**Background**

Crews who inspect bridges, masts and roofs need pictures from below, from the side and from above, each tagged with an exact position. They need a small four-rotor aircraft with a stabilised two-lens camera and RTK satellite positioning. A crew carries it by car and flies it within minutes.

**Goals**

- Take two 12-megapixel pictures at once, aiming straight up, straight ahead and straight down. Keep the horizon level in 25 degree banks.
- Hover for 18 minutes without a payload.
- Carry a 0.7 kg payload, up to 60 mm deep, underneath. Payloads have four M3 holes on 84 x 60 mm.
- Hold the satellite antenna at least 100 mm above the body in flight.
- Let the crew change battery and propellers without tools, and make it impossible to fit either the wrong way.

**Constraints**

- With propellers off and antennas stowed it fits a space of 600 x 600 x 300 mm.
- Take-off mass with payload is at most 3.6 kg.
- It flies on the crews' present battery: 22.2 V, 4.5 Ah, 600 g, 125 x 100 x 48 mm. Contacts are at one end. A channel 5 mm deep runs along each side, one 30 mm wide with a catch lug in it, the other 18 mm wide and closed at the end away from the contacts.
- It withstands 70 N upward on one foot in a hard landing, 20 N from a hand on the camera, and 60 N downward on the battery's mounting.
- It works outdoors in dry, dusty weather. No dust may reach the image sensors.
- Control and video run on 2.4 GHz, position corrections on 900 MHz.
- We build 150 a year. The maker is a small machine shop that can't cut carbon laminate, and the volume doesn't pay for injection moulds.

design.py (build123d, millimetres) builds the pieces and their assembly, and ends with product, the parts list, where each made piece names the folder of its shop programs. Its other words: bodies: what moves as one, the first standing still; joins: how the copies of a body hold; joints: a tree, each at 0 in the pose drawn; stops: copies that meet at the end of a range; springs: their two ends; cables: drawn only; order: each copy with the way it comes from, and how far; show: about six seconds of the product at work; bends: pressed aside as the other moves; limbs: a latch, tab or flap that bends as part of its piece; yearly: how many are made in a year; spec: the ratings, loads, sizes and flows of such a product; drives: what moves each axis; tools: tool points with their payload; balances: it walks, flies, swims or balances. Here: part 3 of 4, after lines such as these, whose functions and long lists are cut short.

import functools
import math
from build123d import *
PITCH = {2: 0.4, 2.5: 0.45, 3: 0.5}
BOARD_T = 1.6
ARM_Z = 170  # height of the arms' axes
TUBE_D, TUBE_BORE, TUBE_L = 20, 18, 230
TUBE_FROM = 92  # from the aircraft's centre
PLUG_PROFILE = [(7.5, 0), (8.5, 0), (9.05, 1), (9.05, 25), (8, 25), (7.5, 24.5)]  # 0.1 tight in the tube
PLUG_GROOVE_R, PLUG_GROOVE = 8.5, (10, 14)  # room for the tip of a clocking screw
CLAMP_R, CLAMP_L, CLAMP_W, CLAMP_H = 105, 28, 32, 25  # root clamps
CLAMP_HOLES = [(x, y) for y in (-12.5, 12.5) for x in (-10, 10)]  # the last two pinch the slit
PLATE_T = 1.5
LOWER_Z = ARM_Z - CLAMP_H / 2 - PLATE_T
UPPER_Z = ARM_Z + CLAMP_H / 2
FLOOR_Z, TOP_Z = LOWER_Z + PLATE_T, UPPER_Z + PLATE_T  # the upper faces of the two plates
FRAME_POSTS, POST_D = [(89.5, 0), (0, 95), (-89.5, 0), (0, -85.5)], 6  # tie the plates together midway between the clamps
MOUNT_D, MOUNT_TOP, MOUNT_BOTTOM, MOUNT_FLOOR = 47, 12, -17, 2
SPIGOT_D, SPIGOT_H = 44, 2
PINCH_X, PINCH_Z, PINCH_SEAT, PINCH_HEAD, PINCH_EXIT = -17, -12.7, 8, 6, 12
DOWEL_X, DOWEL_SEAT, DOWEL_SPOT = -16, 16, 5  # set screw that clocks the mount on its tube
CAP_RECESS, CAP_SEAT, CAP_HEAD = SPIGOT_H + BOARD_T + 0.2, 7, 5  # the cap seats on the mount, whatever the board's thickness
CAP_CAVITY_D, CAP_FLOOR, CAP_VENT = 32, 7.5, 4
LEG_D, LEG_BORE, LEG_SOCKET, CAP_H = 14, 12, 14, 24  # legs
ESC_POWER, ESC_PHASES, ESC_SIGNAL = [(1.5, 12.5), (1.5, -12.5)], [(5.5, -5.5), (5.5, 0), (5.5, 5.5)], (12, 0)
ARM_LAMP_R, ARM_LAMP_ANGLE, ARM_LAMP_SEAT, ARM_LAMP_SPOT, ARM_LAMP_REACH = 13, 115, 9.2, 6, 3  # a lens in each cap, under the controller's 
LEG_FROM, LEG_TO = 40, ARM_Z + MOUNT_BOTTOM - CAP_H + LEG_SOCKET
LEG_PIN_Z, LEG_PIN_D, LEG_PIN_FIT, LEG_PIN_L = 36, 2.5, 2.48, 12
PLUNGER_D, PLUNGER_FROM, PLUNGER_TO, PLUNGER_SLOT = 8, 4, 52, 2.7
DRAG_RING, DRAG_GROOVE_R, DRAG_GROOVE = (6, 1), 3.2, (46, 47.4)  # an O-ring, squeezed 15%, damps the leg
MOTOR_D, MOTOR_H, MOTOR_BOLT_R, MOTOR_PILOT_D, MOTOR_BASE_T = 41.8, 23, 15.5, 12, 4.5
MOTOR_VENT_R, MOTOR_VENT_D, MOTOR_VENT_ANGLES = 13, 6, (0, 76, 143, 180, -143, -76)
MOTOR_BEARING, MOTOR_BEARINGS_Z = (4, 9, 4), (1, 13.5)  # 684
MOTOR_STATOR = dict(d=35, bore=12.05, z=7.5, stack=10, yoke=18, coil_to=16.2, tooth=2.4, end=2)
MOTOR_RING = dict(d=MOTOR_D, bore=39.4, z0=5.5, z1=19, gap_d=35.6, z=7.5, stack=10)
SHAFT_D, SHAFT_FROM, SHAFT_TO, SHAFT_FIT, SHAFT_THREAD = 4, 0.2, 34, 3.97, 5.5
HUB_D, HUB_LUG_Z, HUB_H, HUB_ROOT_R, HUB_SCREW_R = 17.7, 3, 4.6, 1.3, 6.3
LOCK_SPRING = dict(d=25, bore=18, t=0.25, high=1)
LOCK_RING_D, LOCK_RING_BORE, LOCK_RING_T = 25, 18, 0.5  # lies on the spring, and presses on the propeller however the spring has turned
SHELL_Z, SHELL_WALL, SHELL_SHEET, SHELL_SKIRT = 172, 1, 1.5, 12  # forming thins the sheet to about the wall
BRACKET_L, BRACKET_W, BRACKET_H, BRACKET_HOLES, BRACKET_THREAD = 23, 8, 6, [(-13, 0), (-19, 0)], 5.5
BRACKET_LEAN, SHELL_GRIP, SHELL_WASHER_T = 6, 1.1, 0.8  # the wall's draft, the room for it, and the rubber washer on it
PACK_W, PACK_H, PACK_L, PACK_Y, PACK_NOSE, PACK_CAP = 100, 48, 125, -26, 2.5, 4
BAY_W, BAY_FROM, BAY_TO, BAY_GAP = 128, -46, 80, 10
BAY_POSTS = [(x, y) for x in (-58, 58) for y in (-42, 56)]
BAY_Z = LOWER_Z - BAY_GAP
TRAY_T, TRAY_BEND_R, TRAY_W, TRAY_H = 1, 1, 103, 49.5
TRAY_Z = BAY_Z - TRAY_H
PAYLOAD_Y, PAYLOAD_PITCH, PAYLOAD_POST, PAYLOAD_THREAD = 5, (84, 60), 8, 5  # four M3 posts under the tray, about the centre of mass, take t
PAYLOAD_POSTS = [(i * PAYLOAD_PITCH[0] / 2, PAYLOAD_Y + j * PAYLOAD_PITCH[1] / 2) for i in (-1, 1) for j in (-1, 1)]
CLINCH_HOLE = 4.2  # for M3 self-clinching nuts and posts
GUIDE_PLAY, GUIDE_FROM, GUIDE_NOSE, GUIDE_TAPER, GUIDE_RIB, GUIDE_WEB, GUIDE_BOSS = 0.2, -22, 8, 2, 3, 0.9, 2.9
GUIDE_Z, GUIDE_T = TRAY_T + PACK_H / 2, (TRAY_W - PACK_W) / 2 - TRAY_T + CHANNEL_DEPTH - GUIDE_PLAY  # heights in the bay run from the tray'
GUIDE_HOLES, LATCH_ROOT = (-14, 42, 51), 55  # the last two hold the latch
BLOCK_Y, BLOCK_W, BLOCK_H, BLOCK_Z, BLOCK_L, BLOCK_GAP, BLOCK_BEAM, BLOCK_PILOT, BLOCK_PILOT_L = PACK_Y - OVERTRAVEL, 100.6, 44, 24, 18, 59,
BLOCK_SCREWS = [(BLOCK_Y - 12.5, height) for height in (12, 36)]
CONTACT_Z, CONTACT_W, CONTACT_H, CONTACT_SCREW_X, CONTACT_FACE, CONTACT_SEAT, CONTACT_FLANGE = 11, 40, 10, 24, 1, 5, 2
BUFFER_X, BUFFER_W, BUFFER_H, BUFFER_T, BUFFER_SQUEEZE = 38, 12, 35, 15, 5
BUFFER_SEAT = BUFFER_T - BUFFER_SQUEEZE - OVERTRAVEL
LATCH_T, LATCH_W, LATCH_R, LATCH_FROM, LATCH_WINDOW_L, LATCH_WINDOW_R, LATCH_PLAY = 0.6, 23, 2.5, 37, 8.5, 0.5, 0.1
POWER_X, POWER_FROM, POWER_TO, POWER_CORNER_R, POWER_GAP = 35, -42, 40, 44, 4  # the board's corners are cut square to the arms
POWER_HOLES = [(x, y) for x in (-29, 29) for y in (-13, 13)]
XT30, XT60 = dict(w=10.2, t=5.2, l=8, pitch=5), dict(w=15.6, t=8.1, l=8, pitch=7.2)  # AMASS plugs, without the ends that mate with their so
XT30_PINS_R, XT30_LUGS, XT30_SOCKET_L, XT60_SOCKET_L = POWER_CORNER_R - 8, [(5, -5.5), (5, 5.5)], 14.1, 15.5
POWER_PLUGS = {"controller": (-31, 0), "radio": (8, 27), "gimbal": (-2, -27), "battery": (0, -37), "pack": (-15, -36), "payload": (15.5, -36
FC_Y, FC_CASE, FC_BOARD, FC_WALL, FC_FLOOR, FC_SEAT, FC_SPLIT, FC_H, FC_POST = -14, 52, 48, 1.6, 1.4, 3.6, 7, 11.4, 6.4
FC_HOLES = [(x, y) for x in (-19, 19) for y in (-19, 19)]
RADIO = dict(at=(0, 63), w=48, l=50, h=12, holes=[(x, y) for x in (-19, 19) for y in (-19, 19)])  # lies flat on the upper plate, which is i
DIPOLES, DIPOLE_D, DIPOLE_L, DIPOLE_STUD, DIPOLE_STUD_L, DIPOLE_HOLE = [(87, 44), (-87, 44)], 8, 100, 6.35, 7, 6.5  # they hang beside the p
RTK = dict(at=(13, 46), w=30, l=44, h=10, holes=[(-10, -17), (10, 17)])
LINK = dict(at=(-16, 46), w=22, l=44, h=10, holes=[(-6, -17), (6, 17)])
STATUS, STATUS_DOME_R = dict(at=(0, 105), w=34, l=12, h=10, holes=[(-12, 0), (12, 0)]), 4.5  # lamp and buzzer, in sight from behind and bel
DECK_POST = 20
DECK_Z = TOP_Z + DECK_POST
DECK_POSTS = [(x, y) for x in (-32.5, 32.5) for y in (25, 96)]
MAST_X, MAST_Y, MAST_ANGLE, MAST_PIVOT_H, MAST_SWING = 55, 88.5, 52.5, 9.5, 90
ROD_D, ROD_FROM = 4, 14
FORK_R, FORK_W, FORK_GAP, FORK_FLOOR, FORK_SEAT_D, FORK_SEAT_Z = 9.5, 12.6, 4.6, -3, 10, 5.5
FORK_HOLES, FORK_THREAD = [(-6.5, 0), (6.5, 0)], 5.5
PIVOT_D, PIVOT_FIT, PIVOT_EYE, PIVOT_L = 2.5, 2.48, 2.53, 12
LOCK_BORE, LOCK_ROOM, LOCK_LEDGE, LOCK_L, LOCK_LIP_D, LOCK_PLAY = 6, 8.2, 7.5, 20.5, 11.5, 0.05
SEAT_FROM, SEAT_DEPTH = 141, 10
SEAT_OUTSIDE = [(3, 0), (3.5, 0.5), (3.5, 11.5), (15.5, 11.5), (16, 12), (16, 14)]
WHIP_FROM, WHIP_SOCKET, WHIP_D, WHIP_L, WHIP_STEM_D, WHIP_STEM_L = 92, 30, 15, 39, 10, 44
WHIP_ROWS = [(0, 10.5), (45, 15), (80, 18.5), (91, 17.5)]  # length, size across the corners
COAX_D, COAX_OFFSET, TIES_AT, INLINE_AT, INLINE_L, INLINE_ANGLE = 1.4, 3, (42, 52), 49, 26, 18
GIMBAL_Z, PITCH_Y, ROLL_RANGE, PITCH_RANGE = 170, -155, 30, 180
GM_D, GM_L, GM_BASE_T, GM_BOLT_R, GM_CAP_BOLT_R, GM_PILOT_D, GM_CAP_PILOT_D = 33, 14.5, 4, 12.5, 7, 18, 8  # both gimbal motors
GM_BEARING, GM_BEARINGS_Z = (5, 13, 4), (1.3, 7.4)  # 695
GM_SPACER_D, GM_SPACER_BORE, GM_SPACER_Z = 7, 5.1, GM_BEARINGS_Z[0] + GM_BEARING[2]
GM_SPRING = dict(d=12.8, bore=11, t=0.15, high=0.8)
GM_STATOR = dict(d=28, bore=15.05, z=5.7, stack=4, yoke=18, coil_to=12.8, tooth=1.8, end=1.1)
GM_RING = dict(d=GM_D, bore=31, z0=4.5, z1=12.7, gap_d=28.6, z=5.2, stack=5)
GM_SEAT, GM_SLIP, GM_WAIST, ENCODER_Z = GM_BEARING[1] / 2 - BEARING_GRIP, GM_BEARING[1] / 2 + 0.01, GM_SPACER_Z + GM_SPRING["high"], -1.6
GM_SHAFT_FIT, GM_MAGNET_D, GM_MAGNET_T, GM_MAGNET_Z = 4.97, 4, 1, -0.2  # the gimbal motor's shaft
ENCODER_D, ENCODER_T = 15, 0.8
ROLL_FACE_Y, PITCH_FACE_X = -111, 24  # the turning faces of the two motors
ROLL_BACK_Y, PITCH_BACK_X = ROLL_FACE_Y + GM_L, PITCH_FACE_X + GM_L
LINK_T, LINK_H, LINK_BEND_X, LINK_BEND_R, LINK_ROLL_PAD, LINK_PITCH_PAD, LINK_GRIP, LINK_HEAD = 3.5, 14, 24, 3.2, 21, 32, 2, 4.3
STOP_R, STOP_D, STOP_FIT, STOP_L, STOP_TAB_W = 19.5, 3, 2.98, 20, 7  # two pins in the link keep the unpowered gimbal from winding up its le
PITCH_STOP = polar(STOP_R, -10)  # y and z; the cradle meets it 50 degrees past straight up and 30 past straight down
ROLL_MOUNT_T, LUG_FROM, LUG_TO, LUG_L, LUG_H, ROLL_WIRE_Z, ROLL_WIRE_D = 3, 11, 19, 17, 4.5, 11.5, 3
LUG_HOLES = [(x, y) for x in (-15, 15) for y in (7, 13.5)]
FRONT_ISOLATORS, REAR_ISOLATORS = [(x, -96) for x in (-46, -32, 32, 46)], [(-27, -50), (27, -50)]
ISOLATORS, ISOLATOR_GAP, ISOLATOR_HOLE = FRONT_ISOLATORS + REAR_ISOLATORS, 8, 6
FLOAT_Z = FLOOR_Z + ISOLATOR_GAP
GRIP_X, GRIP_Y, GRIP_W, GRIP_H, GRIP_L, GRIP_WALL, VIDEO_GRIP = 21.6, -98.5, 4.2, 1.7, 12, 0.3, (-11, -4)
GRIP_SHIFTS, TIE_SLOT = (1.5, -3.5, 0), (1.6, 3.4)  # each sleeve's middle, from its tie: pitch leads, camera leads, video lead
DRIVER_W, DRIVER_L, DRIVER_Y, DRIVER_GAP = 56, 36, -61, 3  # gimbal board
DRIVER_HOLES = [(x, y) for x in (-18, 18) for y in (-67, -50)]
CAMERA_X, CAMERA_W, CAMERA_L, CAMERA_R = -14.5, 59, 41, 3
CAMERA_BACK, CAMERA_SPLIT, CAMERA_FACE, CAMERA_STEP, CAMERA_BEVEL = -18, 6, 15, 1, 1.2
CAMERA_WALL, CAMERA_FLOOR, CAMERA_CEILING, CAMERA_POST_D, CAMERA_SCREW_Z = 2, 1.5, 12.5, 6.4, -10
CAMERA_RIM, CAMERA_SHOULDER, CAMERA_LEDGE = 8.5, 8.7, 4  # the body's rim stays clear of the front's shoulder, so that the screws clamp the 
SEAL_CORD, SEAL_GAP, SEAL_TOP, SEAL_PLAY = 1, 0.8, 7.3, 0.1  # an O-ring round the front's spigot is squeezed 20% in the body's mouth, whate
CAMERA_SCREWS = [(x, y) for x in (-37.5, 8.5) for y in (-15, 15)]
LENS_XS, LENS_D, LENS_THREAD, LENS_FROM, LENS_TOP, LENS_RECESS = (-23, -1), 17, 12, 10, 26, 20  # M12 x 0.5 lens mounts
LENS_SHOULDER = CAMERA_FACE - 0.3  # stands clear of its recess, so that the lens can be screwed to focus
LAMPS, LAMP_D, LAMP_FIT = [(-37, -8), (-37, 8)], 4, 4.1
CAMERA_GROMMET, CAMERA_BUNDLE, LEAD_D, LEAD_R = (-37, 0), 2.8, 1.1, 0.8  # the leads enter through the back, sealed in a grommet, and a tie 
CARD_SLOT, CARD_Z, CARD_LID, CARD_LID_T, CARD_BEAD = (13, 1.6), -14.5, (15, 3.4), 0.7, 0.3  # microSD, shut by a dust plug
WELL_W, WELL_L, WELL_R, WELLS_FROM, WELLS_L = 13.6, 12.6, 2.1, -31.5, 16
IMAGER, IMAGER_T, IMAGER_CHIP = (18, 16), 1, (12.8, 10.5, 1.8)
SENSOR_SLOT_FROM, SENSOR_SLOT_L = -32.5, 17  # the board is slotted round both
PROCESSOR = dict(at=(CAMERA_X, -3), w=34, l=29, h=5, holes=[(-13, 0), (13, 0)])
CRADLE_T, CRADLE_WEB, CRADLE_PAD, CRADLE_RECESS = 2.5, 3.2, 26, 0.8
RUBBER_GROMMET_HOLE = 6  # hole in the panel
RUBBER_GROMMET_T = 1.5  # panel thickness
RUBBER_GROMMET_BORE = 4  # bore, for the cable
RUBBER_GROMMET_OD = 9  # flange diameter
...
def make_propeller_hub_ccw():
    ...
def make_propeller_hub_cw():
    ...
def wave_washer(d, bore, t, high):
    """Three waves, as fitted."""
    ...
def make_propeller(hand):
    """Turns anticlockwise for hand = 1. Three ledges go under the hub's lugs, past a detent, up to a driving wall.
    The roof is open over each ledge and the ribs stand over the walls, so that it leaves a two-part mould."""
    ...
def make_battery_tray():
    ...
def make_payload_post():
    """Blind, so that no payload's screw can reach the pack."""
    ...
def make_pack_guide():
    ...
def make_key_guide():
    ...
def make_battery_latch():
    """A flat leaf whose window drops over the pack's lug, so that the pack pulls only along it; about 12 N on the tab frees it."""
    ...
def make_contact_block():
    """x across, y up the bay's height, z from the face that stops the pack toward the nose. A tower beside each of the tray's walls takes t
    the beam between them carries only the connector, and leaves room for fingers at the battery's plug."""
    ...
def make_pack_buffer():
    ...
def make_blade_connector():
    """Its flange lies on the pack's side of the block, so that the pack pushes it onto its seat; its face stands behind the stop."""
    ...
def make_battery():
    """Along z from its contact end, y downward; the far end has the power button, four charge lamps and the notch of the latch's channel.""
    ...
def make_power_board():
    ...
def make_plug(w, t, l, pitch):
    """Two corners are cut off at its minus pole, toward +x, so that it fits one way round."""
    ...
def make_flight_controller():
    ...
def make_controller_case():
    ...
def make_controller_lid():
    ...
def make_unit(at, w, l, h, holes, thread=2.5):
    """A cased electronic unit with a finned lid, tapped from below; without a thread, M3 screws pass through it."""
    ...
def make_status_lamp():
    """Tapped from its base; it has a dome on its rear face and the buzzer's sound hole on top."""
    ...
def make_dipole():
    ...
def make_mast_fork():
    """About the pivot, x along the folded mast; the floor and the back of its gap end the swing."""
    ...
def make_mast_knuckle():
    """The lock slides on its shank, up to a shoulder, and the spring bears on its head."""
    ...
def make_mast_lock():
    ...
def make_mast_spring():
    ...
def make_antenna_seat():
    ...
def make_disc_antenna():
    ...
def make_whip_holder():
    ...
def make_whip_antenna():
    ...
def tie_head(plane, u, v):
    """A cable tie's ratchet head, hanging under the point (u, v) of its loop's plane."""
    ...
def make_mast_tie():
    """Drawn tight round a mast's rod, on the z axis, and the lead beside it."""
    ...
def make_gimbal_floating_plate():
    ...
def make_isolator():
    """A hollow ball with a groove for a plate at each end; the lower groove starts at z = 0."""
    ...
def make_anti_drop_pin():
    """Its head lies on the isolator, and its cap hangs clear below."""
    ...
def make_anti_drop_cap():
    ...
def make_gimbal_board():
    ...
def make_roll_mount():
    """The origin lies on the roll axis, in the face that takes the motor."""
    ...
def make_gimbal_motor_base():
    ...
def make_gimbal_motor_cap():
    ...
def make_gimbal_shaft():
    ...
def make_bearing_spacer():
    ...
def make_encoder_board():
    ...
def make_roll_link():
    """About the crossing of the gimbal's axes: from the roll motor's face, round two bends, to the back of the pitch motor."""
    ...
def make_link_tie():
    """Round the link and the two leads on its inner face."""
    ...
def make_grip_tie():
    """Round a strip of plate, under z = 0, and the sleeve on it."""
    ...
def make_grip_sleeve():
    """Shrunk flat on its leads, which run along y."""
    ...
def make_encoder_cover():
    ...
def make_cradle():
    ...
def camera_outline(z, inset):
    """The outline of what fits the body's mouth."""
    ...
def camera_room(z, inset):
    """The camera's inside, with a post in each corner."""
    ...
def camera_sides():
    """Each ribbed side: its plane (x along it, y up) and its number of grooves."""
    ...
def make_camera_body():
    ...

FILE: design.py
def make_camera_front():
    face, lenses, end = level(CAMERA_FACE), [(x, 0) for x in LENS_XS], CAMERA_SCREWS[-1][0] - CAMERA_POST_D / 2
    with BuildPart() as front:
        raised(windows([(CAMERA_X, 0, CAMERA_W - 2 * CAMERA_STEP, CAMERA_L - 2 * CAMERA_STEP)], CAMERA_R, level(CAMERA_SHOULDER)), CAMERA_FACE - CAMERA_SHOULDER)
        chamfer(front.edges().group_by(Axis.Z)[-1], CAMERA_BEVEL)
        raised(camera_outline(SEAL_TOP, CAMERA_WALL + SEAL_PLAY), CAMERA_SHOULDER - SEAL_TOP)
        raised(camera_outline(CAMERA_SPLIT, CAMERA_WALL + SEAL_GAP), SEAL_TOP - CAMERA_SPLIT)
        with BuildSketch(level(CAMERA_SPLIT)):
            add(camera_room(0, CAMERA_LEDGE))
            add(windows([(WELLS_FROM + CAMERA_W / 2, 0, CAMERA_W, WELLS_L), (end + CAMERA_W / 2, 0, CAMERA_W, CAMERA_L)], 1), mode=Mode.SUBTRACT)
            offset(amount=-WELL_R)  # rounds the corners for the cutter
            offset(amount=WELL_R)
        extrude(amount=CAMERA_CEILING - CAMERA_SPLIT, mode=Mode.SUBTRACT)
        cut(windows([(x, 0, WELL_W, WELL_L) for x in LENS_XS], WELL_R, level(CAMERA_SPLIT)), LENS_FROM - CAMERA_SPLIT)
        holes(face, LENS_RECESS, 1, lenses)
        holes(face, LENS_THREAD, CAMERA_FACE - LENS_FROM, lenses)
        holes(face, LAMP_FIT, CAMERA_FACE - CAMERA_CEILING, LAMPS)
        holes(face, 2, CAMERA_FACE - CAMERA_SPLIT, CAMERA_SCREWS)
    return front.part


def make_camera_o_ring():
    """As it lies round the front's spigot."""
    path = camera_outline((CAMERA_SPLIT + SEAL_TOP) / 2, CAMERA_WALL + SEAL_GAP / 2).wire()
    with BuildPart() as ring:
        sweep(discs([(0, 0)], SEAL_CORD, facing(path @ 0, path % 0)), path)
    return ring.part


def make_card_plug():
    """Its bead snaps behind the wall."""
    side, (length, width) = camera_sides()[0][0], CARD_SLOT
    with BuildPart() as plug:
        for size, start, depth in ((CARD_LID, 0, CARD_LID_T), (CARD_SLOT, 0, -CAMERA_WALL), ((length + 2 * CARD_BEAD, width + 2 * CARD_BEAD), -CAMERA_WALL, -0.6)):
            with BuildSketch(side.offset(start)), Locations((0, CARD_Z)):
                SlotOverall(*size)
            extrude(amount=depth)
    return plug.part


def make_grommet_sealant():
    """Fills the grommet's bore round the three leads."""
    return flat_piece(discs([(0, 0)], RUBBER_GROMMET_BORE), RUBBER_GROMMET_H - 1, [], [(LEAD_D, bolt_circle(LEAD_R, 90, 3))])


def make_lead_tie():
    """Drawn tight round the camera's three leads; its head lies against the end wall, and can't pass the grommet."""
    with BuildPart() as tie:
        with BuildSketch():
            Circle(CAMERA_BUNDLE / 2 + TIE_T)
            Circle(CAMERA_BUNDLE / 2, mode=Mode.SUBTRACT)
        extrude(amount=TIE_W / 2, both=True)
        tie_head(Plane.XY, 0, -CAMERA_BUNDLE / 2)
    return tie.part


def sensor_outline():
    return windows([(CAMERA_X, 0, CAMERA_W - 2 * CAMERA_WALL - 0.6, CAMERA_L - 2 * CAMERA_WALL - 0.6)], 2)


def make_sensor_board():
    return flat_piece(sensor_outline(), BOARD_T, [(SENSOR_SLOT_FROM + CAMERA_W / 2, 0, CAMERA_W, SENSOR_SLOT_L)], [(2.2, CAMERA_SCREWS)], 1)


def make_image_sensor():
    """A windowed sensor on a small board of its own, whose face lies at z = 0."""
    with BuildPart() as module:
        raised(windows([(0, 0, *IMAGER)], 1), -IMAGER_T)
        Box(*IMAGER_CHIP, align=(Align.CENTER, Align.CENTER, Align.MIN))
    return module.part


def make_lens():
    r, neck, seat = LENS_D / 2, LENS_THREAD / 2, LENS_SHOULDER
    return turned([(0, LENS_FROM), (neck, LENS_FROM), (neck, seat), (r - 1, seat), (r - 1, CAMERA_FACE + 3), (r, CAMERA_FACE + 4), (r, LENS_TOP - 0.5), (r - 0.5, LENS_TOP), (r - 1.6, LENS_TOP), (r - 1.6, LENS_TOP - 0.6), (6, LENS_TOP - 0.6), (6, LENS_TOP - 1.3), (5.2, LENS_TOP - 1.4), (4.8, LENS_TOP - 3), (0, LENS_TOP - 3)])


def make_lens_glass():
    with BuildPart() as glass:
        with BuildSketch(Plane.XZ):
            with BuildLine():
                Polyline((0, LENS_TOP - 1), (0, LENS_TOP - 3), (4.8, LENS_TOP - 3), (4.8, LENS_TOP - 2.4))
                TangentArc((0, LENS_TOP - 1), (4.8, LENS_TOP - 2.4), tangent=(1, 0))
            make_face()
        revolve(axis=Axis.Z)
    return glass.part


# ======== Standard parts

HEADS = {  # head diameter, head height, key
    "ISO7380": {2.5: (4.7, 1.4, 1.5), 3: (5.7, 1.65, 2)},
    "ISO4762": {2: (3.8, 2, 1.5), 3: (5.5, 3, 2.5)},
    "ISO7045": {2: (4, 1.6, 1.2)},
    "ISO10642": {2: (4.48, 1.24, 1.3)},
    "ISO4026": {3: (3, 0, 1.5)},
    "TAPPING": {2.9: (5.5, 2.4, 1.8)},
}


@functools.cache
def screw(name):
    standard, size = name.split()
    d, length = map(float, size.lstrip("M").split("x"))
    head, high, key = HEADS[standard][d]
    r, tip, top = head / 2, 0.12 * d, high
    if standard == "ISO10642":
        shape, top = [(d / 2, -high), (r, 0)], 0
    elif standard == "ISO4026":
        shape = [(r, 0)]
    elif standard == "ISO4762":
        shape = [(d / 2, 0), (r, 0), (r, 0.9 * high), (r - 0.1 * high, high)]
    else:
        shape = [(d / 2, 0), (r, 0), (r, 0.2 * high), (0.85 * r, 0.6 * high), (0.5 * r, high)]
    with BuildPart() as part:
        revolve(section([(0, -length), (d / 2 - tip, -length), (d / 2, tip - length), *shape, (0, top)]), Axis.Z)
        with BuildSketch(level(top)):
            RegularPolygon(key / 2, 6, major_radius=False)
        extrude(amount=-0.6 * key, mode=Mode.SUBTRACT)
    return part.part


def lock_nut(d, flats, body, high):
    with BuildPart() as nut:
        with BuildSketch():
            RegularPolygon(flats / 2, 6, major_radius=False)
        extrude(amount=body)
        Cylinder(0.46 * flats, high, align=(Align.CENTER, Align.CENTER, Align.MIN))
        holes(level(high), d, high)
    return nut.part


def panel_nut():
    with BuildPart() as nut:
        with BuildSketch():
            RegularPolygon(4, 6, major_radius=False)
            Circle(DIPOLE_STUD / 2, mode=Mode.SUBTRACT)
        extrude(amount=2)
    return nut.part


def clinch_nut():
    return turned([(1.5, -0.9), (CLINCH_HOLE / 2, -0.9), (CLINCH_HOLE / 2, 0), (3.15, 0), (3.15, 1.5), (1.5, 1.5)])


def bearing_rings(bore, d, width):
    split = bore + 0.32 * (d - bore)
    return tube(split, bore, width), tube(d, split + 0.1, width)


def rod(d, length, start=0):
    return turned([(0, start), (d / 2, start), (d / 2, start + length), (0, start + length)])


def make_rubber_grommet_grommet():
    with BuildPart() as grommet:
        with Locations((0, 0, RUBBER_GROMMET_F / 2), (0, 0, -RUBBER_GROMMET_T - RUBBER_GROMMET_F / 2)):
            Cylinder(RUBBER_GROMMET_OD / 2, RUBBER_GROMMET_F)
        fillet(grommet.edges(), 0.4 * RUBBER_GROMMET_F)
        with Locations((0, 0, -RUBBER_GROMMET_T / 2)):
            Cylinder(RUBBER_GROMMET_HOLE / 2, RUBBER_GROMMET_T)  # the groove that the panel sits in
        with Locations((0, 0, RUBBER_GROMMET_F - RUBBER_GROMMET_SKIN)):
            Cylinder(RUBBER_GROMMET_BORE / 2, RUBBER_GROMMET_H - RUBBER_GROMMET_SKIN, align=(Align.CENTER, Align.CENTER, Align.MAX), mode=Mode.SUBTRACT)
        rims = grommet.edges().filter_by(GeomType.CIRCLE).filter_by(lambda e: abs(e.radius - RUBBER_GROMMET_BORE / 2) < 0.01).sort_by(Axis.Z)
        fillet(rims[:1] if RUBBER_GROMMET_SKIN else rims, 0.2 * RUBBER_GROMMET_F)
    return grommet.part


def o_ring(bore, cord):
    with BuildPart() as ring:
        Torus((bore + cord) / 2, cord / 2)
    return ring.part


# ======== Where the smaller parts sit

DOWN = Rot(180, 0, 0)
ALONG = Rot(0, 90, 0)  # turns a piece's z along an arm or a mast
TUBES = [arm * Pos(TUBE_FROM, 0, ARM_Z) * ALONG for arm in ARMS]
CAPS = [mount * Pos(0, 0, MOUNT_BOTTOM) for mount in MOUNTS]
HUBS = [rotor * Pos(0, 0, MOTOR_H) for rotor in ROTORS]
RODS = [mast * ALONG for mast in MASTS]
BLOCK = Pos(0, BLOCK_Y, TRAY_Z) * Rot(90, 0, 0)
LATCH = GUIDES[0] * Pos(0, 0, GUIDE_BOSS)
GUIDE_SCREWS = [guide * Pos(0, y, GUIDE_BOSS + LATCH_T * (guide == GUIDES[0] and y > LATCH_FROM)) for guide in GUIDES for y in GUIDE_HOLES]
POWER_Z = FLOOR_Z + POWER_GAP
ARM_PLUGS = [arm * Pos(XT30_PINS_R + XT30_SOCKET_L, 0, POWER_Z + BOARD_T + XT30["t"] / 2) * ALONG * Rot(0, 0, 90) for arm in ARMS]
BATTERY_PLUG = Pos(*POWER_PLUGS["battery"], POWER_Z - XT60_SOCKET_L) * DOWN * Rot(0, 0, 180)  # its key lies at -x, on the socket's minus pin
FC_Z = TOP_Z + ISOLATOR_GAP
FC = Pos(0, FC_Y, FC_Z)
DECK_TOP = DECK_Z + PLATE_T
FLOAT_TOP = FLOAT_Z + PLATE_T
DRIVER_Z = FLOAT_TOP + DRIVER_GAP
GRIPS = [Pos(side * GRIP_X, GRIP_Y, FLOAT_TOP) for side in (1, -1)] + [Pos(*VIDEO_GRIP, UPPER_Z) * Rot(0, 180, 0)]
GRIP_SLEEVES = [grip * Pos(0, shift, 0) for grip, shift in zip(GRIPS, GRIP_SHIFTS)]
DISC_FROM = SEAT_FROM + SEAT_OUTSIDE[-1][1]
WHIP_TO = WHIP_FROM + WHIP_ROWS[-1][0]
PROCESSOR_Z = CAMERA_BACK + CAMERA_FLOOR


def at(points, z, turn=Location(), on=Location()):
    return [on * Pos(x, y, z) * turn for x, y in points]


def on_each(places, points, z, turn=Location()):
    return [spot for place in places for spot in at(points, z, turn, place)]


if __name__ == "__main__":
    plug, clamp, mount, cap, arm_tube = make_tube_plug(), make_root_clamp(), make_motor_mount(), make_mount_cap(), make_arm_tube()
    esc, leg_tube, sleeve, plunger, foot, spring = make_speed_controller(), tube(LEG_D, LEG_BORE, LEG_TO - LEG_FROM), make_damper_sleeve(), make_plunger(), make_foot(), make_leg_spring()
    base, bell, shaft, hub_ccw, hub_cw = make_motor_base(), make_motor_bell(), make_motor_shaft(), make_propeller_hub_ccw(), make_propeller_hub_cw()
    lock_spring, lock_ring, phase_plug, arm_plug = wave_washer(**LOCK_SPRING), tube(LOCK_RING_D, LOCK_RING_BORE, LOCK_RING_T), make_phase_plug(), make_plug(**XT30)
    stator, winding, magnets = make_stator(**MOTOR_STATOR), make_winding(**MOTOR_STATOR), make_magnet_ring(**MOTOR_RING)
    gm_stator, gm_winding, gm_magnets = make_stator(**GM_STATOR), make_winding(**GM_STATOR), make_magnet_ring(**GM_RING)
    gm_base, gm_cap, gm_shaft, encoder = make_gimbal_motor_base(), make_gimbal_motor_cap(), make_gimbal_shaft(), make_encoder_board()
    (inner, outer), (gm_inner, gm_outer), gm_spacer, gm_spring = bearing_rings(*MOTOR_BEARING), bearing_rings(*GM_BEARING), make_bearing_spacer(), wave_washer(**GM_SPRING)
    ccw, cw, buffer, bracket, isolator, dipole, dipole_nut = make_propeller(1), make_propeller(-1), make_pack_buffer(), make_shell_bracket(), make_isolator(), make_dipole(), panel_nut()
    fork, knuckle, lock, mast_spring, tie = make_mast_fork(), make_mast_knuckle(), make_mast_lock(), make_mast_spring(), make_mast_tie()
    nut_3, nut_25, lens, glass, imager = lock_nut(3, 5.5, 2.4, 4), lock_nut(2.5, 5, 2, 2.75), make_lens(), make_lens_glass(), make_image_sensor()
    seal, drag_ring, washer, pin, pivot, magnet = o_ring(4, 1), o_ring(*DRAG_RING), tube(6, 2.7, 0.5), rod(LEG_PIN_D, LEG_PIN_L), rod(PIVOT_D, PIVOT_L), rod(GM_MAGNET_D, GM_MAGNET_T)
    deck_post, frame_post, bay_post, payload_post = tube(POST_D, 3, DECK_POST), tube(POST_D, 3, CLAMP_H), tube(POST_D, 3, BAY_GAP), make_payload_post()
    gap_pad, press_nut, washer_3, stop_pin, keeper, keeper_cap = make_thermal_pad(), clinch_nut(), tube(7, 3.2, 0.5), rod(STOP_D, STOP_L), make_anti_drop_pin(), make_anti_drop_cap()
    spacer_3, spacer_25, lamp = tube(6, 3.2, POWER_GAP), tube(5, 2.7, DRIVER_GAP), rod(LAMP_D, 7)
    lead_sleeve, shell_washer = tube(MOTOR_VENT_D - 0.1, 4.8, MOUNT_FLOOR + MOTOR_BASE_T), tube(6, 3.1, SHELL_WASHER_T)
    lamp_lens, grip_sleeve, grip_tie = make_lamp_lens(), make_grip_sleeve(), make_grip_tie()
    assembly = Compound(children=[
        Pos(0, 0, LOWER_Z) * make_lower_plate(),  # Lower plate-1
        Pos(0, 0, UPPER_Z) * make_upper_plate(),  # Upper plate-1
        Pos(0, 0, SHELL_Z) * make_shell(),  # Shell-1
        *[p * bracket for p in BRACKETS],  # Shell bracket
        *[p * screw("ISO7380 M2.5x6") for p in on_each(BRACKETS[:2], BRACKET_HOLES, -BRACKET_H / 2 - PLATE_T, DOWN) + on_each(BRACKETS[2:], BRACKET_HOLES, BRACKET_H / 2 + PLATE_T)],  # Bracket screw
        *[p * DOWN * shell_washer for p in SHELL_SCREWS],  # Shell washer
        *[p * screw("ISO7380 M3x6") for p in SHELL_SCREWS],  # Shell screw
        *[p * clamp for p in CLAMPS],  # Root clamp
        *[p * frame_post for p in at(FRAME_POSTS, FLOOR_Z)],  # Frame post
        *[p * screw("ISO7380 M3x6") for p in at(CLAMP_PLAN + FRAME_POSTS, LOWER_Z, DOWN)],  # Lower plate screw
        *[p * screw("ISO7380 M3x6") for p in on_each(CLAMPS, CLAMP_HOLES[:2], TOP_Z - ARM_Z) + at(FRAME_POSTS, TOP_Z)],  # Upper plate screw
        *[p * screw("ISO7380 M3x20") for p in on_each(CLAMPS, CLAMP_HOLES[2:], TOP_Z - ARM_Z)],  # Root pinch screw
        *[p * screw("ISO7380 M3x5") for p in on_each(CLAMPS, [(0, 0)], TOP_Z - ARM_Z)],  # Tube locating screw
        *[p * arm_tube for p in TUBES],  # Arm tube
        *[p * end * plug for p in TUBES for end in (Pos(0, 0, PLUG_PROFILE[-2][1]) * DOWN, Pos(0, 0, TUBE_L - PLUG_PROFILE[-2][1]))],  # Tube plug
        *[p * mount for p in MOUNTS],  # Motor mount
        *[p * Pos(PINCH_X, PINCH_SEAT, PINCH_Z) * Rot(-90, 0, 0) * screw("ISO4762 M3x16") for p in MOUNTS],  # Mount pinch screw
        *[p * Pos(DOWEL_X, PLUG_GROOVE_R + 6, 0) * Rot(-90, 0, 0) * screw("ISO4026 M3x6") for p in MOUNTS],  # Mount set screw
        *[p * Pos(0, 0, -SPIGOT_H - BOARD_T) * esc for p in CAPS],  # Speed controller
        *[p * phase_plug for p in on_each(CAPS, ESC_PHASES, -SPIGOT_H)],  # Phase plug
        *[p * arm_plug for p in ARM_PLUGS],  # Arm plug
        *[p * Pos(0, 0, -CAP_FLOOR) * gap_pad for p in CAPS],  # Thermal pad
        *[p * cap for p in CAPS],  # Mount cap
        *[p * lamp_lens for p in on_each(CAPS[:2], [ARM_LAMP], -ARM_LAMP_SEAT)],  # Tail lamp lens
        *[p * lamp_lens for p in on_each(CAPS[2:], [ARM_LAMP], -ARM_LAMP_SEAT)],  # Nose lamp lens
        *[p * screw("ISO7380 M2.5x10") for p in on_each(CAPS, CAP_SCREWS, -CAP_SEAT, DOWN)],  # Cap screw
        *[p * Pos(0, 0, LEG_FROM) * leg_tube for p in LEGS],  # Leg tube
        *[p * sleeve for p in LEGS],  # Damper sleeve
        *[p * Pos(0, 0, PLUNGER_TO) * spring for p in LEGS],  # Leg spring
        *[p * plunger for p in LEGS],  # Plunger
        *[p * Pos(0, 0, sum(DRAG_GROOVE) / 2) * drag_ring for p in LEGS],  # Plunger O-ring
        *[p * Pos(0, -LEG_PIN_L / 2, LEG_PIN_Z) * Rot(-90, 0, 0) * pin for p in LEGS],  # Leg pin
        *[p * foot for p in LEGS],  # Foot
        *[p * base for p in MOTORS],  # Motor base
        *[p * screw("ISO7380 M3x6") for p in on_each(MOTORS, MOTOR_SCREWS, -MOUNT_FLOOR, DOWN)],  # Motor screw
        *[p * Pos(MOTOR_VENT_R, 0, -MOUNT_FLOOR) * lead_sleeve for p in MOTORS],  # Motor lead sleeve
        *[p * stator for p in MOTORS],  # Motor stator
        *[p * winding for p in MOTORS],  # Motor winding
        *[p * Pos(0, 0, z) * outer for p in MOTORS for z in MOTOR_BEARINGS_Z],  # Motor bearing outer
        *[p * Pos(0, 0, z) * inner for p in MOTORS for z in MOTOR_BEARINGS_Z],  # Motor bearing inner
        *[p * magnets for p in ROTORS],  # Motor magnet ring
        *[p * bell for p in ROTORS],  # Motor bell
        *[p * shaft for p in ROTORS],  # Motor shaft
        *[p * Pos(0, 0, (SHAFT_FROM + MOTOR_BEARINGS_Z[0]) / 2) * seal for p in ROTORS],  # Shaft O-ring
        *[p * Pos(0, 0, SHAFT_FROM - 0.5) * washer for p in ROTORS],  # Shaft washer
        *[p * Pos(0, 0, SHAFT_FROM - 0.5) * DOWN * screw("ISO7380 M2.5x5") for p in ROTORS],  # Shaft screw
        *[p * lock_spring for p in HUBS],  # Lock spring
        *[p * Pos(0, 0, LOCK_SPRING["high"]) * lock_ring for p in HUBS],  # Lock ring
        *[p * hub_ccw for p in HUBS[0::2]],  # Propeller hub CCW
        *[p * hub_cw for p in HUBS[1::2]],  # Propeller hub CW
        *[p * screw("ISO7380 M2.5x8") for p in on_each(HUBS, HUB_SCREWS, HUB_H)],  # Hub screw
        *[p * ccw for p in HUBS[0::2]],  # Propeller CCW
        *[p * cw for p in HUBS[1::2]],  # Propeller CW
        *[p * bay_post for p in at(BAY_POSTS, BAY_Z)],  # Bay post
        *[p * screw("ISO7380 M3x6") for p in at(BAY_POSTS, FLOOR_Z)],  # Bay post screw
        Pos(0, 0, TRAY_Z) * make_battery_tray(),  # Battery tray-1
        *[p * screw("ISO7380 M3x6") for p in at(BAY_POSTS, BAY_Z - TRAY_T, DOWN)],  # Tray screw
        *[p * payload_post for p in at(PAYLOAD_POSTS, TRAY_Z + TRAY_T, DOWN)],  # Payload post
        GUIDES[0] * make_pack_guide(),  # Pack guide-1
        GUIDES[1] * make_key_guide(),  # Key guide-1
        LATCH * make_battery_latch(),  # Battery latch-1
        *[p * screw("ISO7380 M3x10") for p in GUIDE_SCREWS],  # Guide screw
        *[p * nut_3 for p in on_each(GUIDES, [(0, y) for y in GUIDE_HOLES], -TRAY_T, DOWN)],  # Guide nut
        *[p * buffer for p in at(both_sides([(BUFFER_X, GUIDE_Z)]), BUFFER_SEAT - BUFFER_T, on=BLOCK)],  # Pack buffer
        BLOCK * make_contact_block(),  # Contact block-1
        *[Pos(side * TRAY_W / 2, y, TRAY_Z + z) * Rot(0, side * 90, 0) * screw("TAPPING 2.9x9.5") for side in (1, -1) for y, z in BLOCK_SCREWS],  # Block screw
        BLOCK * Pos(0, CONTACT_Z, 0) * make_blade_connector(),  # Blade connector-1
        *[p * screw("ISO7380 M3x20") for p in at(both_sides([(CONTACT_SCREW_X, CONTACT_Z)]), CONTACT_SEAT - CONTACT_FLANGE, DOWN, BLOCK)],  # Connector screw
        *[p * nut_3 for p in at(both_sides([(CONTACT_SCREW_X, CONTACT_Z)]), BLOCK_L, on=BLOCK)],  # Connector nut
        Pos(0, PACK_Y, TRAY_Z + GUIDE_Z) * Rot(-90, 0, 0) * make_battery(),  # Battery-1
        Pos(0, 0, POWER_Z) * make_power_board(),  # Power board-1
        *[p * spacer_3 for p in at(POWER_HOLES, FLOOR_Z)],  # Power board spacer
        *[p * screw("ISO7380 M3x12") for p in at(POWER_HOLES, LOWER_Z, DOWN)],  # Power board screw
        *[p * washer_3 for p in at(POWER_HOLES, POWER_Z + BOARD_T)],  # Power board washer
        *[p * nut_3 for p in at(POWER_HOLES, POWER_Z + BOARD_T + 0.5)],  # Power board nut
        BATTERY_PLUG * make_plug(**XT60),  # Battery plug-1
        *[p * isolator for p in at(FC_BALLS, UPPER_Z)],  # Controller damper
        FC * make_controller_case(),  # Controller case-1
        FC * Pos(0, 0, FC_SEAT) * make_flight_controller(),  # Flight controller-1
        FC * make_controller_lid(),  # Controller lid-1
        *[p * screw("ISO7380 M3x16") for p in at(FC_HOLES, FC_H, on=FC)],  # Controller screw
        *[p * nut_3 for p in at(FC_HOLES, 0, DOWN, FC)],  # Controller nut
        Pos(*RADIO["at"], TOP_Z) * make_unit(**RADIO, thread=None),  # Control and video radio-1
        *[p * screw("ISO7380 M3x16") for p in at(unit_holes(RADIO), TOP_Z + RADIO["h"])],  # Radio screw
        *[p * press_nut for p in at(unit_holes(RADIO), UPPER_Z, DOWN)],  # Clinch nut
        Pos(*STATUS["at"], UPPER_Z) * Rot(0, 180, 0) * make_status_lamp(),  # Status lamp-1
        *[p * screw("ISO7380 M2.5x6") for p in at(unit_holes(STATUS), TOP_Z)],  # Status lamp screw
        *[p * dipole for p in at(DIPOLES, LOWER_Z)],  # Link antenna
        *[p * dipole_nut for p in at(DIPOLES, FLOOR_Z)],  # Link antenna nut
        *[p * deck_post for p in at(DECK_POSTS, TOP_Z)],  # Deck post
        *[p * screw("ISO7380 M3x6") for p in at(DECK_POSTS, UPPER_Z, DOWN) + at(DECK_POSTS, DECK_TOP)],  # Deck screw
        Pos(0, 0, DECK_Z) * make_rear_deck(),  # Rear deck-1
        Pos(*RTK["at"], DECK_TOP) * make_unit(**RTK),  # RTK receiver-1
        Pos(*LINK["at"], DECK_TOP) * make_unit(**LINK),  # Correction radio-1

        *[p * screw("ISO7380 M2.5x6") for p in at(unit_holes(RTK) + unit_holes(LINK), DECK_Z, DOWN)],  # Module screw
        *[p * fork for p in MASTS],  # Mast fork
        *[p * screw("ISO7380 M2.5x6") for p in on_each(MASTS, FORK_HOLES, -MAST_PIVOT_H - PLATE_T, DOWN)],  # Fork screw
        *[p * Pos(0, -PIVOT_L / 2, 0) * Rot(-90, 0, 0) * pivot for p in MASTS],  # Mast pivot
        *[p * knuckle for p in RODS],  # Mast knuckle
        *[p * Pos(0, 0, FORK_R) * lock for p in RODS],  # Mast lock
        *[p * Pos(0, 0, FORK_R + LOCK_LEDGE) * mast_spring for p in RODS],  # Mast spring
        RODS[0] * rod(ROD_D, SEAT_FROM + SEAT_DEPTH - ROD_FROM, ROD_FROM),  # Disc mast rod-1
        RODS[0] * Pos(0, 0, SEAT_FROM) * make_antenna_seat(),  # Antenna seat-1
        RODS[0] * Pos(0, 0, DISC_FROM) * make_disc_antenna(),  # Disc antenna-1
        RODS[1] * rod(ROD_D, WHIP_FROM + WHIP_SOCKET - ROD_FROM, ROD_FROM),  # Whip mast rod-1
        RODS[1] * Pos(0, 0, WHIP_FROM) * make_whip_holder(),  # Whip holder-1
        RODS[1] * Pos(0, 0, WHIP_TO) * make_whip_antenna(),  # Whip antenna-1
        *[p * Pos(0, 0, length) * Rot(0, 0, turn) * tie for p, length, turn in zip(RODS, TIES_AT, (180, 0))],  # Cable tie
        MASTS[0] * Pos(INLINE_AT, -5, 0) * Rot(0, 0, -INLINE_ANGLE) * ALONG * rod(5.5, INLINE_L),  # Inline plug-1
        *[p * isolator for p in at(ISOLATORS, LOWER_Z)],  # Isolator
        *[p * keeper for p in at(REAR_ISOLATORS, LOWER_Z)],  # Anti-drop pin
        *[p * keeper_cap for p in at(REAR_ISOLATORS, LOWER_Z)],  # Anti-drop cap
        Pos(0, 0, FLOAT_Z) * make_gimbal_floating_plate(),  # Gimbal floating plate-1
        *[p * grip_sleeve for p in GRIP_SLEEVES],  # Grip sleeve
        *[p * grip_tie for p in GRIPS],  # Grip cable tie
        Pos(0, 0, DRIVER_Z) * make_gimbal_board(),  # Gimbal board-1
        *[p * spacer_25 for p in at(DRIVER_HOLES, FLOAT_TOP)],  # Gimbal board spacer
        *[p * screw("ISO7380 M2.5x10") for p in at(DRIVER_HOLES, FLOAT_Z, DOWN)],  # Gimbal board screw
        *[p * nut_25 for p in at(DRIVER_HOLES, DRIVER_Z + BOARD_T)],  # Gimbal board nut
        Pos(0, ROLL_BACK_Y, GIMBAL_Z) * make_roll_mount(),  # Roll mount-1
        *[p * screw("ISO7380 M2.5x6") for p in at(LUG_HOLES, FLOAT_Z, DOWN, Pos(0, ROLL_BACK_Y))],  # Roll mount screw
        ROLL_MOTOR * Pos(ROLL_WIRE_Z, 0, -ROLL_MOUNT_T - 1) * tube(ROLL_WIRE_D - 0.1, 1.6, ROLL_MOUNT_T + 1 + GM_BASE_T),  # Roll lead sleeve-1
        *[p * gm_base for p in GIMBAL_MOTORS],  # Gimbal motor base
        *[p * gm_stator for p in GIMBAL_MOTORS],  # Gimbal stator
        *[p * gm_winding for p in GIMBAL_MOTORS],  # Gimbal winding
        *[p * Pos(0, 0, z) * gm_outer for p in GIMBAL_MOTORS for z in GM_BEARINGS_Z],  # Gimbal bearing outer
        *[p * Pos(0, 0, z) * gm_inner for p in GIMBAL_MOTORS for z in GM_BEARINGS_Z],  # Gimbal bearing inner
        *[p * Pos(0, 0, GM_SPACER_Z) * gm_spacer for p in GIMBAL_MOTORS],  # Bearing spacer
        *[p * Pos(0, 0, GM_SPACER_Z) * gm_spring for p in GIMBAL_MOTORS],  # Bearing preload washer
        *[p * gm_magnets for p in GIMBAL_MOTORS],  # Gimbal magnet ring
        *[p * gm_cap for p in GIMBAL_MOTORS],  # Gimbal motor cap
        *[p * gm_shaft for p in GIMBAL_MOTORS],  # Gimbal shaft
        *[p * Pos(0, 0, GM_MAGNET_Z) * magnet for p in GIMBAL_MOTORS],  # Encoder magnet
        *[p * Pos(0, 0, ENCODER_Z - ENCODER_T) * encoder for p in GIMBAL_MOTORS],  # Encoder board
        *[p * screw("ISO7045 M2x6") for p in at(bolt_circle(GM_BOLT_R), -ROLL_MOUNT_T, DOWN, ROLL_MOTOR)],  # Roll motor screw
        CAMERA * make_roll_link(),  # Roll link-1
        Pos(0, ROLL_FACE_Y - LINK_T, GIMBAL_Z - STOP_R) * Rot(-90, 0, 0) * stop_pin,  # Stop pin-1
        CAMERA * Pos(PITCH_BACK_X + LINK_T, *PITCH_STOP) * Rot(0, -90, 0) * stop_pin,  # Stop pin-2
        *[p * screw("ISO10642 M2x6") for p in at(bolt_circle(GM_CAP_BOLT_R), GM_L + LINK_T, on=ROLL_MOTOR)],  # Link screw
        *[p * screw("ISO7045 M2x5") for p in at(bolt_circle(GM_BOLT_R), -LINK_GRIP, DOWN, PITCH_MOTOR)],  # Pitch motor screw
        PITCH_MOTOR * Pos(0, 0, -LINK_T) * DOWN * make_encoder_cover(),  # Encoder cover-1
        CAMERA * make_link_tie(),  # Link cable tie-1
        CAMERA * make_cradle(),  # Cradle-1
        *[p * screw("ISO7045 M2x6") for p in at(bolt_circle(GM_CAP_BOLT_R), GM_L + CRADLE_WEB, on=PITCH_MOTOR)],  # Cradle screw
        CAMERA * make_camera_front(),  # Camera front-1
        CAMERA * make_camera_body(),  # Camera body-1
        CAMERA * make_camera_o_ring(),  # Camera O-ring-1
        CAMERA * make_card_plug(),  # Card plug-1
        CAMERA * Pos(*CAMERA_GROMMET, CAMERA_BACK - RUBBER_GROMMET_F + 0.5) * make_grommet_sealant(),  # Grommet sealant-1
        CAMERA * Pos(*CAMERA_GROMMET, CAMERA_BACK) * DOWN * make_rubber_grommet_grommet(),  # Camera grommet-1
        CAMERA * Pos(*CAMERA_GROMMET, PROCESSOR_Z + RUBBER_GROMMET_F + TIE_HEAD_W / 2) * Rot(0, 0, -90) * make_lead_tie(),  # Camera cable tie-1
        CAMERA * Pos(0, 0, CAMERA_SPLIT - BOARD_T) * make_sensor_board(),  # Sensor board-1
        *[CAMERA * Pos(x, 0, CAMERA_SPLIT) * imager for x in LENS_XS],  # Image sensor
        CAMERA * Pos(*PROCESSOR["at"], PROCESSOR_Z) * make_unit(**PROCESSOR, thread=2),  # Video processor-1
        *[p * screw("ISO7045 M2x5") for p in at(unit_holes(PROCESSOR), CAMERA_BACK, DOWN, CAMERA)],  # Processor screw
        *[p * screw("ISO4762 M2x20") for p in at(CAMERA_SCREWS, CAMERA_SCREW_Z, DOWN, CAMERA)],  # Camera screw
        *[p * screw("ISO10642 M2x6") for p in at(CAMERA_SCREWS, CAMERA_FACE + CRADLE_T, on=CAMERA)],  # Camera mounting screw
        *[CAMERA * Pos(x, 0, 0) * lens for x in LENS_XS],  # Lens barrel
        *[CAMERA * Pos(x, 0, 0) * glass for x in LENS_XS],  # Lens glass
        *[p * lamp for p in at(LAMPS, CAMERA_FACE - 6.8, on=CAMERA)],  # Light pipe
    ])


# ======== The product

AL, LAMINATE = "aluminium 6061-T6", "phenolic laminate"
BLACK, WEAVE, GREEN, STEEL = "black anodised", "#26282a plastic", "#52d812 plastic", "blackened steel"
UP, UNDER, NOSE, TAIL, LEFT, RIGHT = [0, 0, 1], [0, 0, -1], [0, -1, 0], [0, 1, 0], [-1, 0, 0], [1, 0, 0]


def made(material, finish, *names, **more):
    return {name: {"folder": name.lower().replace(" ", "_"), "material": material, "finish": finish, **more} for name in names}


def bought(what, *names, **more):
    return {name: {"bought": what, **more} for name in names}


def thread(d, pitch, start, end, male=False):
    return {"male": male, "d": d, "pitch": pitch, "from": list(start), "to": list(end)}


def unit(what, name, size, grams, d=2.5, material="aluminium", finish="dark grey paint"):
    depth = size["h"] - 1 if size["h"] < 6 else 5.5
    return bought(what, name, material=material, finish=finish, grams=grams, threads=[thread(d, PITCH[d], (x, y, 0), (x, y, depth)) for x, y in size["holes"]])


def spacer(name, length, grams):
    return bought(f"aluminium round spacer M3 x {length}, threaded, outside {POST_D}", name, material="aluminium", finish=BLACK, grams=grams, threads=[thread(3, 0.5, (0, 0, 0), (0, 0, length))])


def copies(name, count, batch=0):
    """The names of one batch of a piece's copies, such as the four screws of the third motor."""
    return [f"{name}-{batch * count + k + 1}" for k in range(count)]


def each(k, *names):
    return [f"{name}-{k + 1}" for name in names]


def point(place, *xyz):
    return [round(v, 3) for v in (place * Pos(*xyz)).position]


def way(place, *xyz):
    return [round(b - a, 5) for a, b in zip(place.position, (place * Pos(*xyz)).position)]


def put(names, direction=None, travel=40, **more):
    return {"put": [names] if isinstance(names, str) else names, **({"from": direction, "travel": travel} if direction else {}), **more}


def group(name, *steps):
    return {"group": name, "steps": list(steps)}


VOLTS, ROTOR_KV = 22.2, 350
ROTOR_MOTOR = "brushless outrunner motor kit 3510, 350 KV, 12 slots, 14 poles, 22.2 V 20 A"
GIMBAL_MOTOR = "brushless gimbal motor kit 2804, 145 KV, 12 slots, 14 poles, 12 V 1.3 A"
PIECES = {
    **made("ASA", GREEN, "Shell"),
    **made(LAMINATE, WEAVE, "Rear deck"),
    **made(AL, BLACK, "Lower plate", "Upper plate", "Gimbal floating plate"),
    **made(AL, BLACK, "Shell bracket", "Root clamp", "Motor mount", "Mount cap", "Damper sleeve", "Motor base", "Motor bell", "Mast fork", "Mast knuckle", "Mast lock"),
    **made(AL, BLACK, "Roll mount", "Gimbal motor base", "Gimbal motor cap", "Encoder cover"),
    **made(AL, "dark grey anodised", "Roll link", "Cradle", "Propeller hub CCW", "Propeller hub CW"),
    **made(AL, "aluminium", "Antenna seat"),
    **made(AL, "#5fd02a paint", "Camera body"),
    **made(AL, "#5fd02a paint", "Camera front", threads=[thread(LENS_THREAD, 0.5, (x, 0, LENS_FROM), (x, 0, CAMERA_FACE - 1)) for x in LENS_XS]),
    **made("aluminium 5052-H32", BLACK, "Battery tray"),
    **made("stainless steel 420", "stainless steel", "Motor shaft"),
    **made("stainless steel 303", "stainless steel", "Gimbal shaft", "Bearing spacer"),  # not magnetic, since the shaft carries the sensor's magnet
    **made("stainless spring steel 301", "stainless steel", "Battery latch", flexible=True),
    **made("spring steel", "zinc steel", "Leg spring"),
    **made("stainless steel 304", "stainless steel", "Mast spring"),
    **made("acetal (POM)", "black plastic", "Tube plug", "Plunger"),
    **made("rubber EPDM", "black rubber", "Foot"),
    **made("ASA", "black plastic", "Contact block", "Pack guide", "Key guide", "Controller case", "Controller lid"),
    **made("ASA", "#3a3c3e plastic", "Whip holder"),
    **made("FR4", "green", "Power board", "Speed controller", "Flight controller", "Gimbal board", "Encoder board", "Sensor board"),
    # The shop doesn't cut carbon, so tubes and rods come cut and drilled
    **bought("roll-wrapped carbon fibre arm tube 20 x 18 x 230, cross-drilled", "Arm tube", material="carbon fibre", finish=WEAVE, grams=21),
    **bought("roll-wrapped carbon fibre tube 14 x 12 x 103", "Leg tube", material="carbon fibre", finish=WEAVE, grams=6.5),
    **bought("pultruded carbon fibre rod 4 x 137", "Disc mast rod", material="carbon fibre", finish=WEAVE, grams=2.7),
    **bought("pultruded carbon fibre rod 4 x 108", "Whip mast rod", material="carbon fibre", finish=WEAVE, grams=2.1),
    **bought(ROTOR_MOTOR, "Motor stator", material="laminated silicon steel", finish="steel", grams=32),
    **bought(ROTOR_MOTOR, "Motor winding", material="copper", finish="copper", grams=17),
    **bought(ROTOR_MOTOR, "Motor magnet ring", material="steel ring with neodymium magnets", finish=STEEL, grams=28),
    **bought(GIMBAL_MOTOR, "Gimbal stator", material="laminated silicon steel", finish="steel", grams=7),
    **bought(GIMBAL_MOTOR, "Gimbal winding", material="copper", finish="copper", grams=5),
    **bought(GIMBAL_MOTOR, "Gimbal magnet ring", material="steel ring with neodymium magnets", finish=STEEL, grams=9),
    **bought("BEARING 684", "Motor bearing inner", "Motor bearing outer"),
    **bought("BEARING 695", "Gimbal bearing inner", "Gimbal bearing outer"),
    **bought("wave spring washer for bearing 695, 12.8 x 11 x 0.15, 1.3 free, 8 N as fitted", "Bearing preload washer", material="spring steel", finish="bright steel", grams=0.04, flexible=True),
    **bought("quick-release propeller 1345, 13 x 4.5 inch, three-lug bayonet, anticlockwise", "Propeller CCW", material="PA6-GF30", finish="black plastic", grams=19),
    **bought("quick-release propeller 1345, 13 x 4.5 inch, three-lug bayonet, clockwise", "Propeller CW", material="PA6-GF30", finish="black plastic", grams=19),
    **bought("wave spring washer 25 x 18 x 0.25, three waves, 1.7 free, 30 N as fitted", "Lock spring", material="spring steel", finish="bright steel", grams=0.46, flexible=True),
    **bought("shim ring DIN 988 18 x 25 x 0.5", "Lock ring", material="stainless steel 304", finish=STEEL, grams=0.9),
    **bought("lithium polymer flight battery 6S 22.2 V 4.5 Ah in a hard ABS case, with protection board, thermistor and power button", "Battery", material="ABS", finish="#38393b plastic", grams=600),
    **bought("battery blade connector, 8 power and 2 short signal blades, 3.5 pitch, 80 A", "Blade connector", material="PBT-GF30", finish="black plastic", grams=12),
    **bought("self-adhesive foam pad 35 x 12 x 15, closed-cell EPDM", "Pack buffer", material="foam", finish="black rubber", grams=1),
    **bought("XT60 cable plug, 60 A", "Battery plug", material="PA6", finish="#e8b800 plastic", grams=3.5),
    **bought("XT30 cable plug, 30 A", "Arm plug", material="PA6", finish="#e8b800 plastic", grams=1),
    **bought("gold bullet plug and socket 2 mm, 25 A, in heat-shrink sleeve", "Phase plug", material="brass", finish="black rubber", grams=0.4),
    **bought("digital control and video radio 2.4 GHz with two coaxial sockets, cooled through its base, 9 to 26 V 7 W", "Control and video radio", material="aluminium", finish="dark grey paint", grams=60),
    **bought("panel dipole antenna 2.4 GHz, 50 ohm, with its lead", "Link antenna", material="TPE", finish="black plastic", grams=7, threads=[thread(DIPOLE_STUD, 0.706, (0, 0, 0), (0, 0, DIPOLE_STUD_L), True)]),
    **bought("panel nut 1/4-36, 8 across the flats", "Link antenna nut", material="brass", finish="nickel", grams=0.4, threads=[thread(DIPOLE_STUD, 0.706, (0, 0, 2), (0, 0, 0))]),
    **unit("RTK GNSS receiver module with compass, shielded, 5 V 1.2 W", "RTK receiver", RTK, 22),
    **unit("correction radio modem 900 MHz, shielded, 5 V 2 W", "Correction radio", LINK, 15),
    **unit("dual 4K video processor module with microSD slot, 12 V 6 W", "Video processor", PROCESSOR, 10, 2),
    **unit("RGB status lamp and 85 dB buzzer in a translucent case, 5 V 1 W", "Status lamp", STATUS, 4, material="PC", finish="#e6e6e0 plastic"),
    **bought("round light pipe 4 with a domed head, red", "Nose lamp lens", material="PC", finish="#d01818 plastic", grams=0.1),
    **bought("round light pipe 4 with a domed head, green", "Tail lamp lens", material="PC", finish="#18b040 plastic", grams=0.1),
    **bought("image sensor module IMX577, 12 MP, 1/2.3 inch, 18 x 16, with its long MIPI flat cable", "Image sensor", material="FR4", finish="#303234 plastic", grams=1),
    **bought("active GNSS disc antenna 58 mm, 50 ohm, self-adhesive", "Disc antenna", material="ASA", finish="#2c2e30 plastic", grams=38),
    **bought("dipole whip antenna 900 MHz, 50 ohm", "Whip antenna", material="ABS", finish="#3a3c3e plastic", grams=14),
    **bought("inline coaxial plug pair MMCX, 50 ohm, in heat-shrink sleeve", "Inline plug", material="brass", finish="#3a3c3e plastic", grams=2),
    **bought("board camera lens M12 x 0.5, 5.4 mm, 12 MP", "Lens barrel", material="aluminium", finish="#303234 paint", grams=5, threads=[thread(LENS_THREAD, 0.5, (0, 0, LENS_SHOULDER), (0, 0, LENS_FROM), True)]),
    **bought("board camera lens M12 x 0.5, 5.4 mm, 12 MP", "Lens glass", material="glass", finish="clear", grams=1),
    **bought("round light pipe 4 x 7", "Light pipe", material="PC", finish="#e6efc8 plastic", grams=0.1),
    **bought("gimbal damper ball for 400 g, 6 N/mm, 8 mm between 1.5 mm plates, 6 mm holes", "Isolator", material="silicone", finish="black rubber", grams=0.8),
    **bought("soft damper ball for flight controllers, 0.4 N/mm, 8 mm between 1.5 mm plates, 6 mm holes", "Controller damper", material="silicone", finish="grey rubber", grams=0.7),
    **bought("anti-drop pin for gimbal damper balls, 2.6 x 18", "Anti-drop pin", material="pa66", finish="black plastic", grams=0.15),
    **bought("snap-on cap for an anti-drop pin, 8 x 1", "Anti-drop cap", material="pa66", finish="black plastic", grams=0.05, flexible=True),
    **bought("self-adhesive thermal gap pad 13 x 15 x 3.5, 3 W/mK, insulating", "Thermal pad", material="silicone", finish="grey rubber", grams=2),
    **bought("rubber washer 3.1 x 6 x 0.8", "Shell washer", material="rubber EPDM", finish="black rubber", grams=0.03),
    **bought("rubber grommet for a 6 mm hole, 6 x 4, 1.5 mm panel", "Camera grommet", material="rubber", finish="black rubber", grams=0.23),
    **bought("one-part polyurethane sealant", "Grommet sealant", material="rubber", finish="black rubber", grams=0.04),
    **bought("O-ring 55 x 1, silicone 50 Shore A", "Camera O-ring", material="silicone", finish="black rubber", grams=0.16),
    **bought("dust plug for a microSD slot", "Card plug", material="silicone", finish="#5fd02a plastic", grams=0.1),
    **bought("glue-lined heat-shrink sleeve, 12 long", "Grip sleeve", material="TPE", finish="black rubber", grams=0.04),
    **bought("silicone insulating sleeve 5.9 x 4.8, 6.5 long", "Motor lead sleeve", material="silicone", finish="black rubber", grams=0.07),
    **bought("silicone insulating sleeve 2.9 x 1.6, 8 long", "Roll lead sleeve", material="silicone", finish="black rubber", grams=0.04),
    **bought("cable tie 2.5 x 100, nylon, 80 N", "Cable tie", "Link cable tie", "Camera cable tie", "Grip cable tie", material="pa66", finish="black plastic", grams=0.3, flexible=True),
    **spacer("Deck post", DECK_POST, 1.2),
    **spacer("Frame post", CLAMP_H, 1.5),
    **spacer("Bay post", BAY_GAP, 0.6),
    **bought("round spacer M3 x 4, bore 3.2, outside 6, nylon", "Power board spacer", material="pa6", finish="natural white nylon", grams=0.09),
    **bought("round spacer M2.5 x 3, bore 2.7, outside 5, nylon", "Gimbal board spacer", material="pa6", finish="natural white nylon", grams=0.05),
    **bought("ISO7380 M3x5", "Tube locating screw"),
    **bought("ISO7380 M3x6", "Shell screw", "Motor screw", finish=STEEL),
    **bought("ISO7380 M3x6", "Lower plate screw", "Upper plate screw", "Bay post screw", "Tray screw", "Deck screw"),
    **bought("ISO7380 M3x10", "Guide screw"),
    **bought("ISO7380 M3x12", "Power board screw"),
    **bought("ISO7380 M3x16", "Controller screw", "Radio screw"),
    **bought("ISO7380 M3x20", "Root pinch screw", "Connector screw"),
    **bought("ISO7380 M2.5x5", "Shaft screw"),
    **bought("ISO7380 M2.5x6", "Bracket screw", "Module screw", "Fork screw", "Roll mount screw", "Status lamp screw"),
    **bought("ISO7380 M2.5x8", "Hub screw"),
    **bought("ISO7380 M2.5x10", "Cap screw", "Gimbal board screw"),
    **bought("ISO4762 M3x16", "Mount pinch screw", finish=STEEL),
    **bought("ISO4762 M2x20", "Camera screw"),
    **bought("ISO4026 M3x6", "Mount set screw", finish=STEEL),
    **bought("ISO7045 M2x5", "Pitch motor screw", "Processor screw"),
    **bought("ISO7045 M2x6", "Roll motor screw", "Cradle screw"),
    **bought("ISO10642 M2x6", "Link screw", "Camera mounting screw"),
    **bought("TAPPING 2.9x9.5", "Block screw"),
    **bought("ISO10511 M3", "Guide nut", "Connector nut", "Power board nut", "Controller nut"),
    **bought("ISO10511 M2.5", "Gimbal board nut"),
    **bought("ISO7089 M3", "Power board washer"),
    **bought("ISO7089 M2.5", "Shaft washer"),
    **bought("ORING 4x1", "Shaft O-ring"),
    **bought("ORING 6x1", "Plunger O-ring"),
    **bought("ISO2338 2.5x12", "Leg pin", "Mast pivot"),
    **bought("ISO2338 3x20", "Stop pin", finish=STEEL),
    **bought("CLINCH M3", "Clinch nut"),
    **bought("blind self-clinching standoff M3 x 8, for a 4.2 hole in 1 mm sheet", "Payload post", material="steel", finish="zinc steel", grams=0.55, threads=[thread(3, 0.5, (0, 0, PAYLOAD_POST), (0, 0, PAYLOAD_POST - PAYLOAD_THREAD))]),
    **bought("neodymium disc magnet 4 x 1, magnetised across its diameter", "Encoder magnet", material="neodymium", finish="nickel", grams=0.1),
}

PROPELLERS = ["Propeller CCW-1", "Propeller CW-1", "Propeller CCW-2", "Propeller CW-2"]
PROPELLER_HUBS = [name.replace("Propeller", "Propeller hub") for name in PROPELLERS]
HANDS = (1, -1, 1, -1)
MAST_NAMES = ("disc", "whip")
LAMP_LENSES = copies("Tail lamp lens", 2) + copies("Nose lamp lens", 2)


def gimbal_stator_side(k):
    return each(k, "Gimbal motor base", "Gimbal stator", "Gimbal winding", "Bearing preload washer", "Encoder board") + copies("Gimbal bearing outer", 2, k)


def gimbal_rotor_side(k):
    return each(k, "Gimbal motor cap", "Gimbal magnet ring", "Gimbal shaft", "Bearing spacer", "Encoder magnet") + copies("Gimbal bearing inner", 2, k)
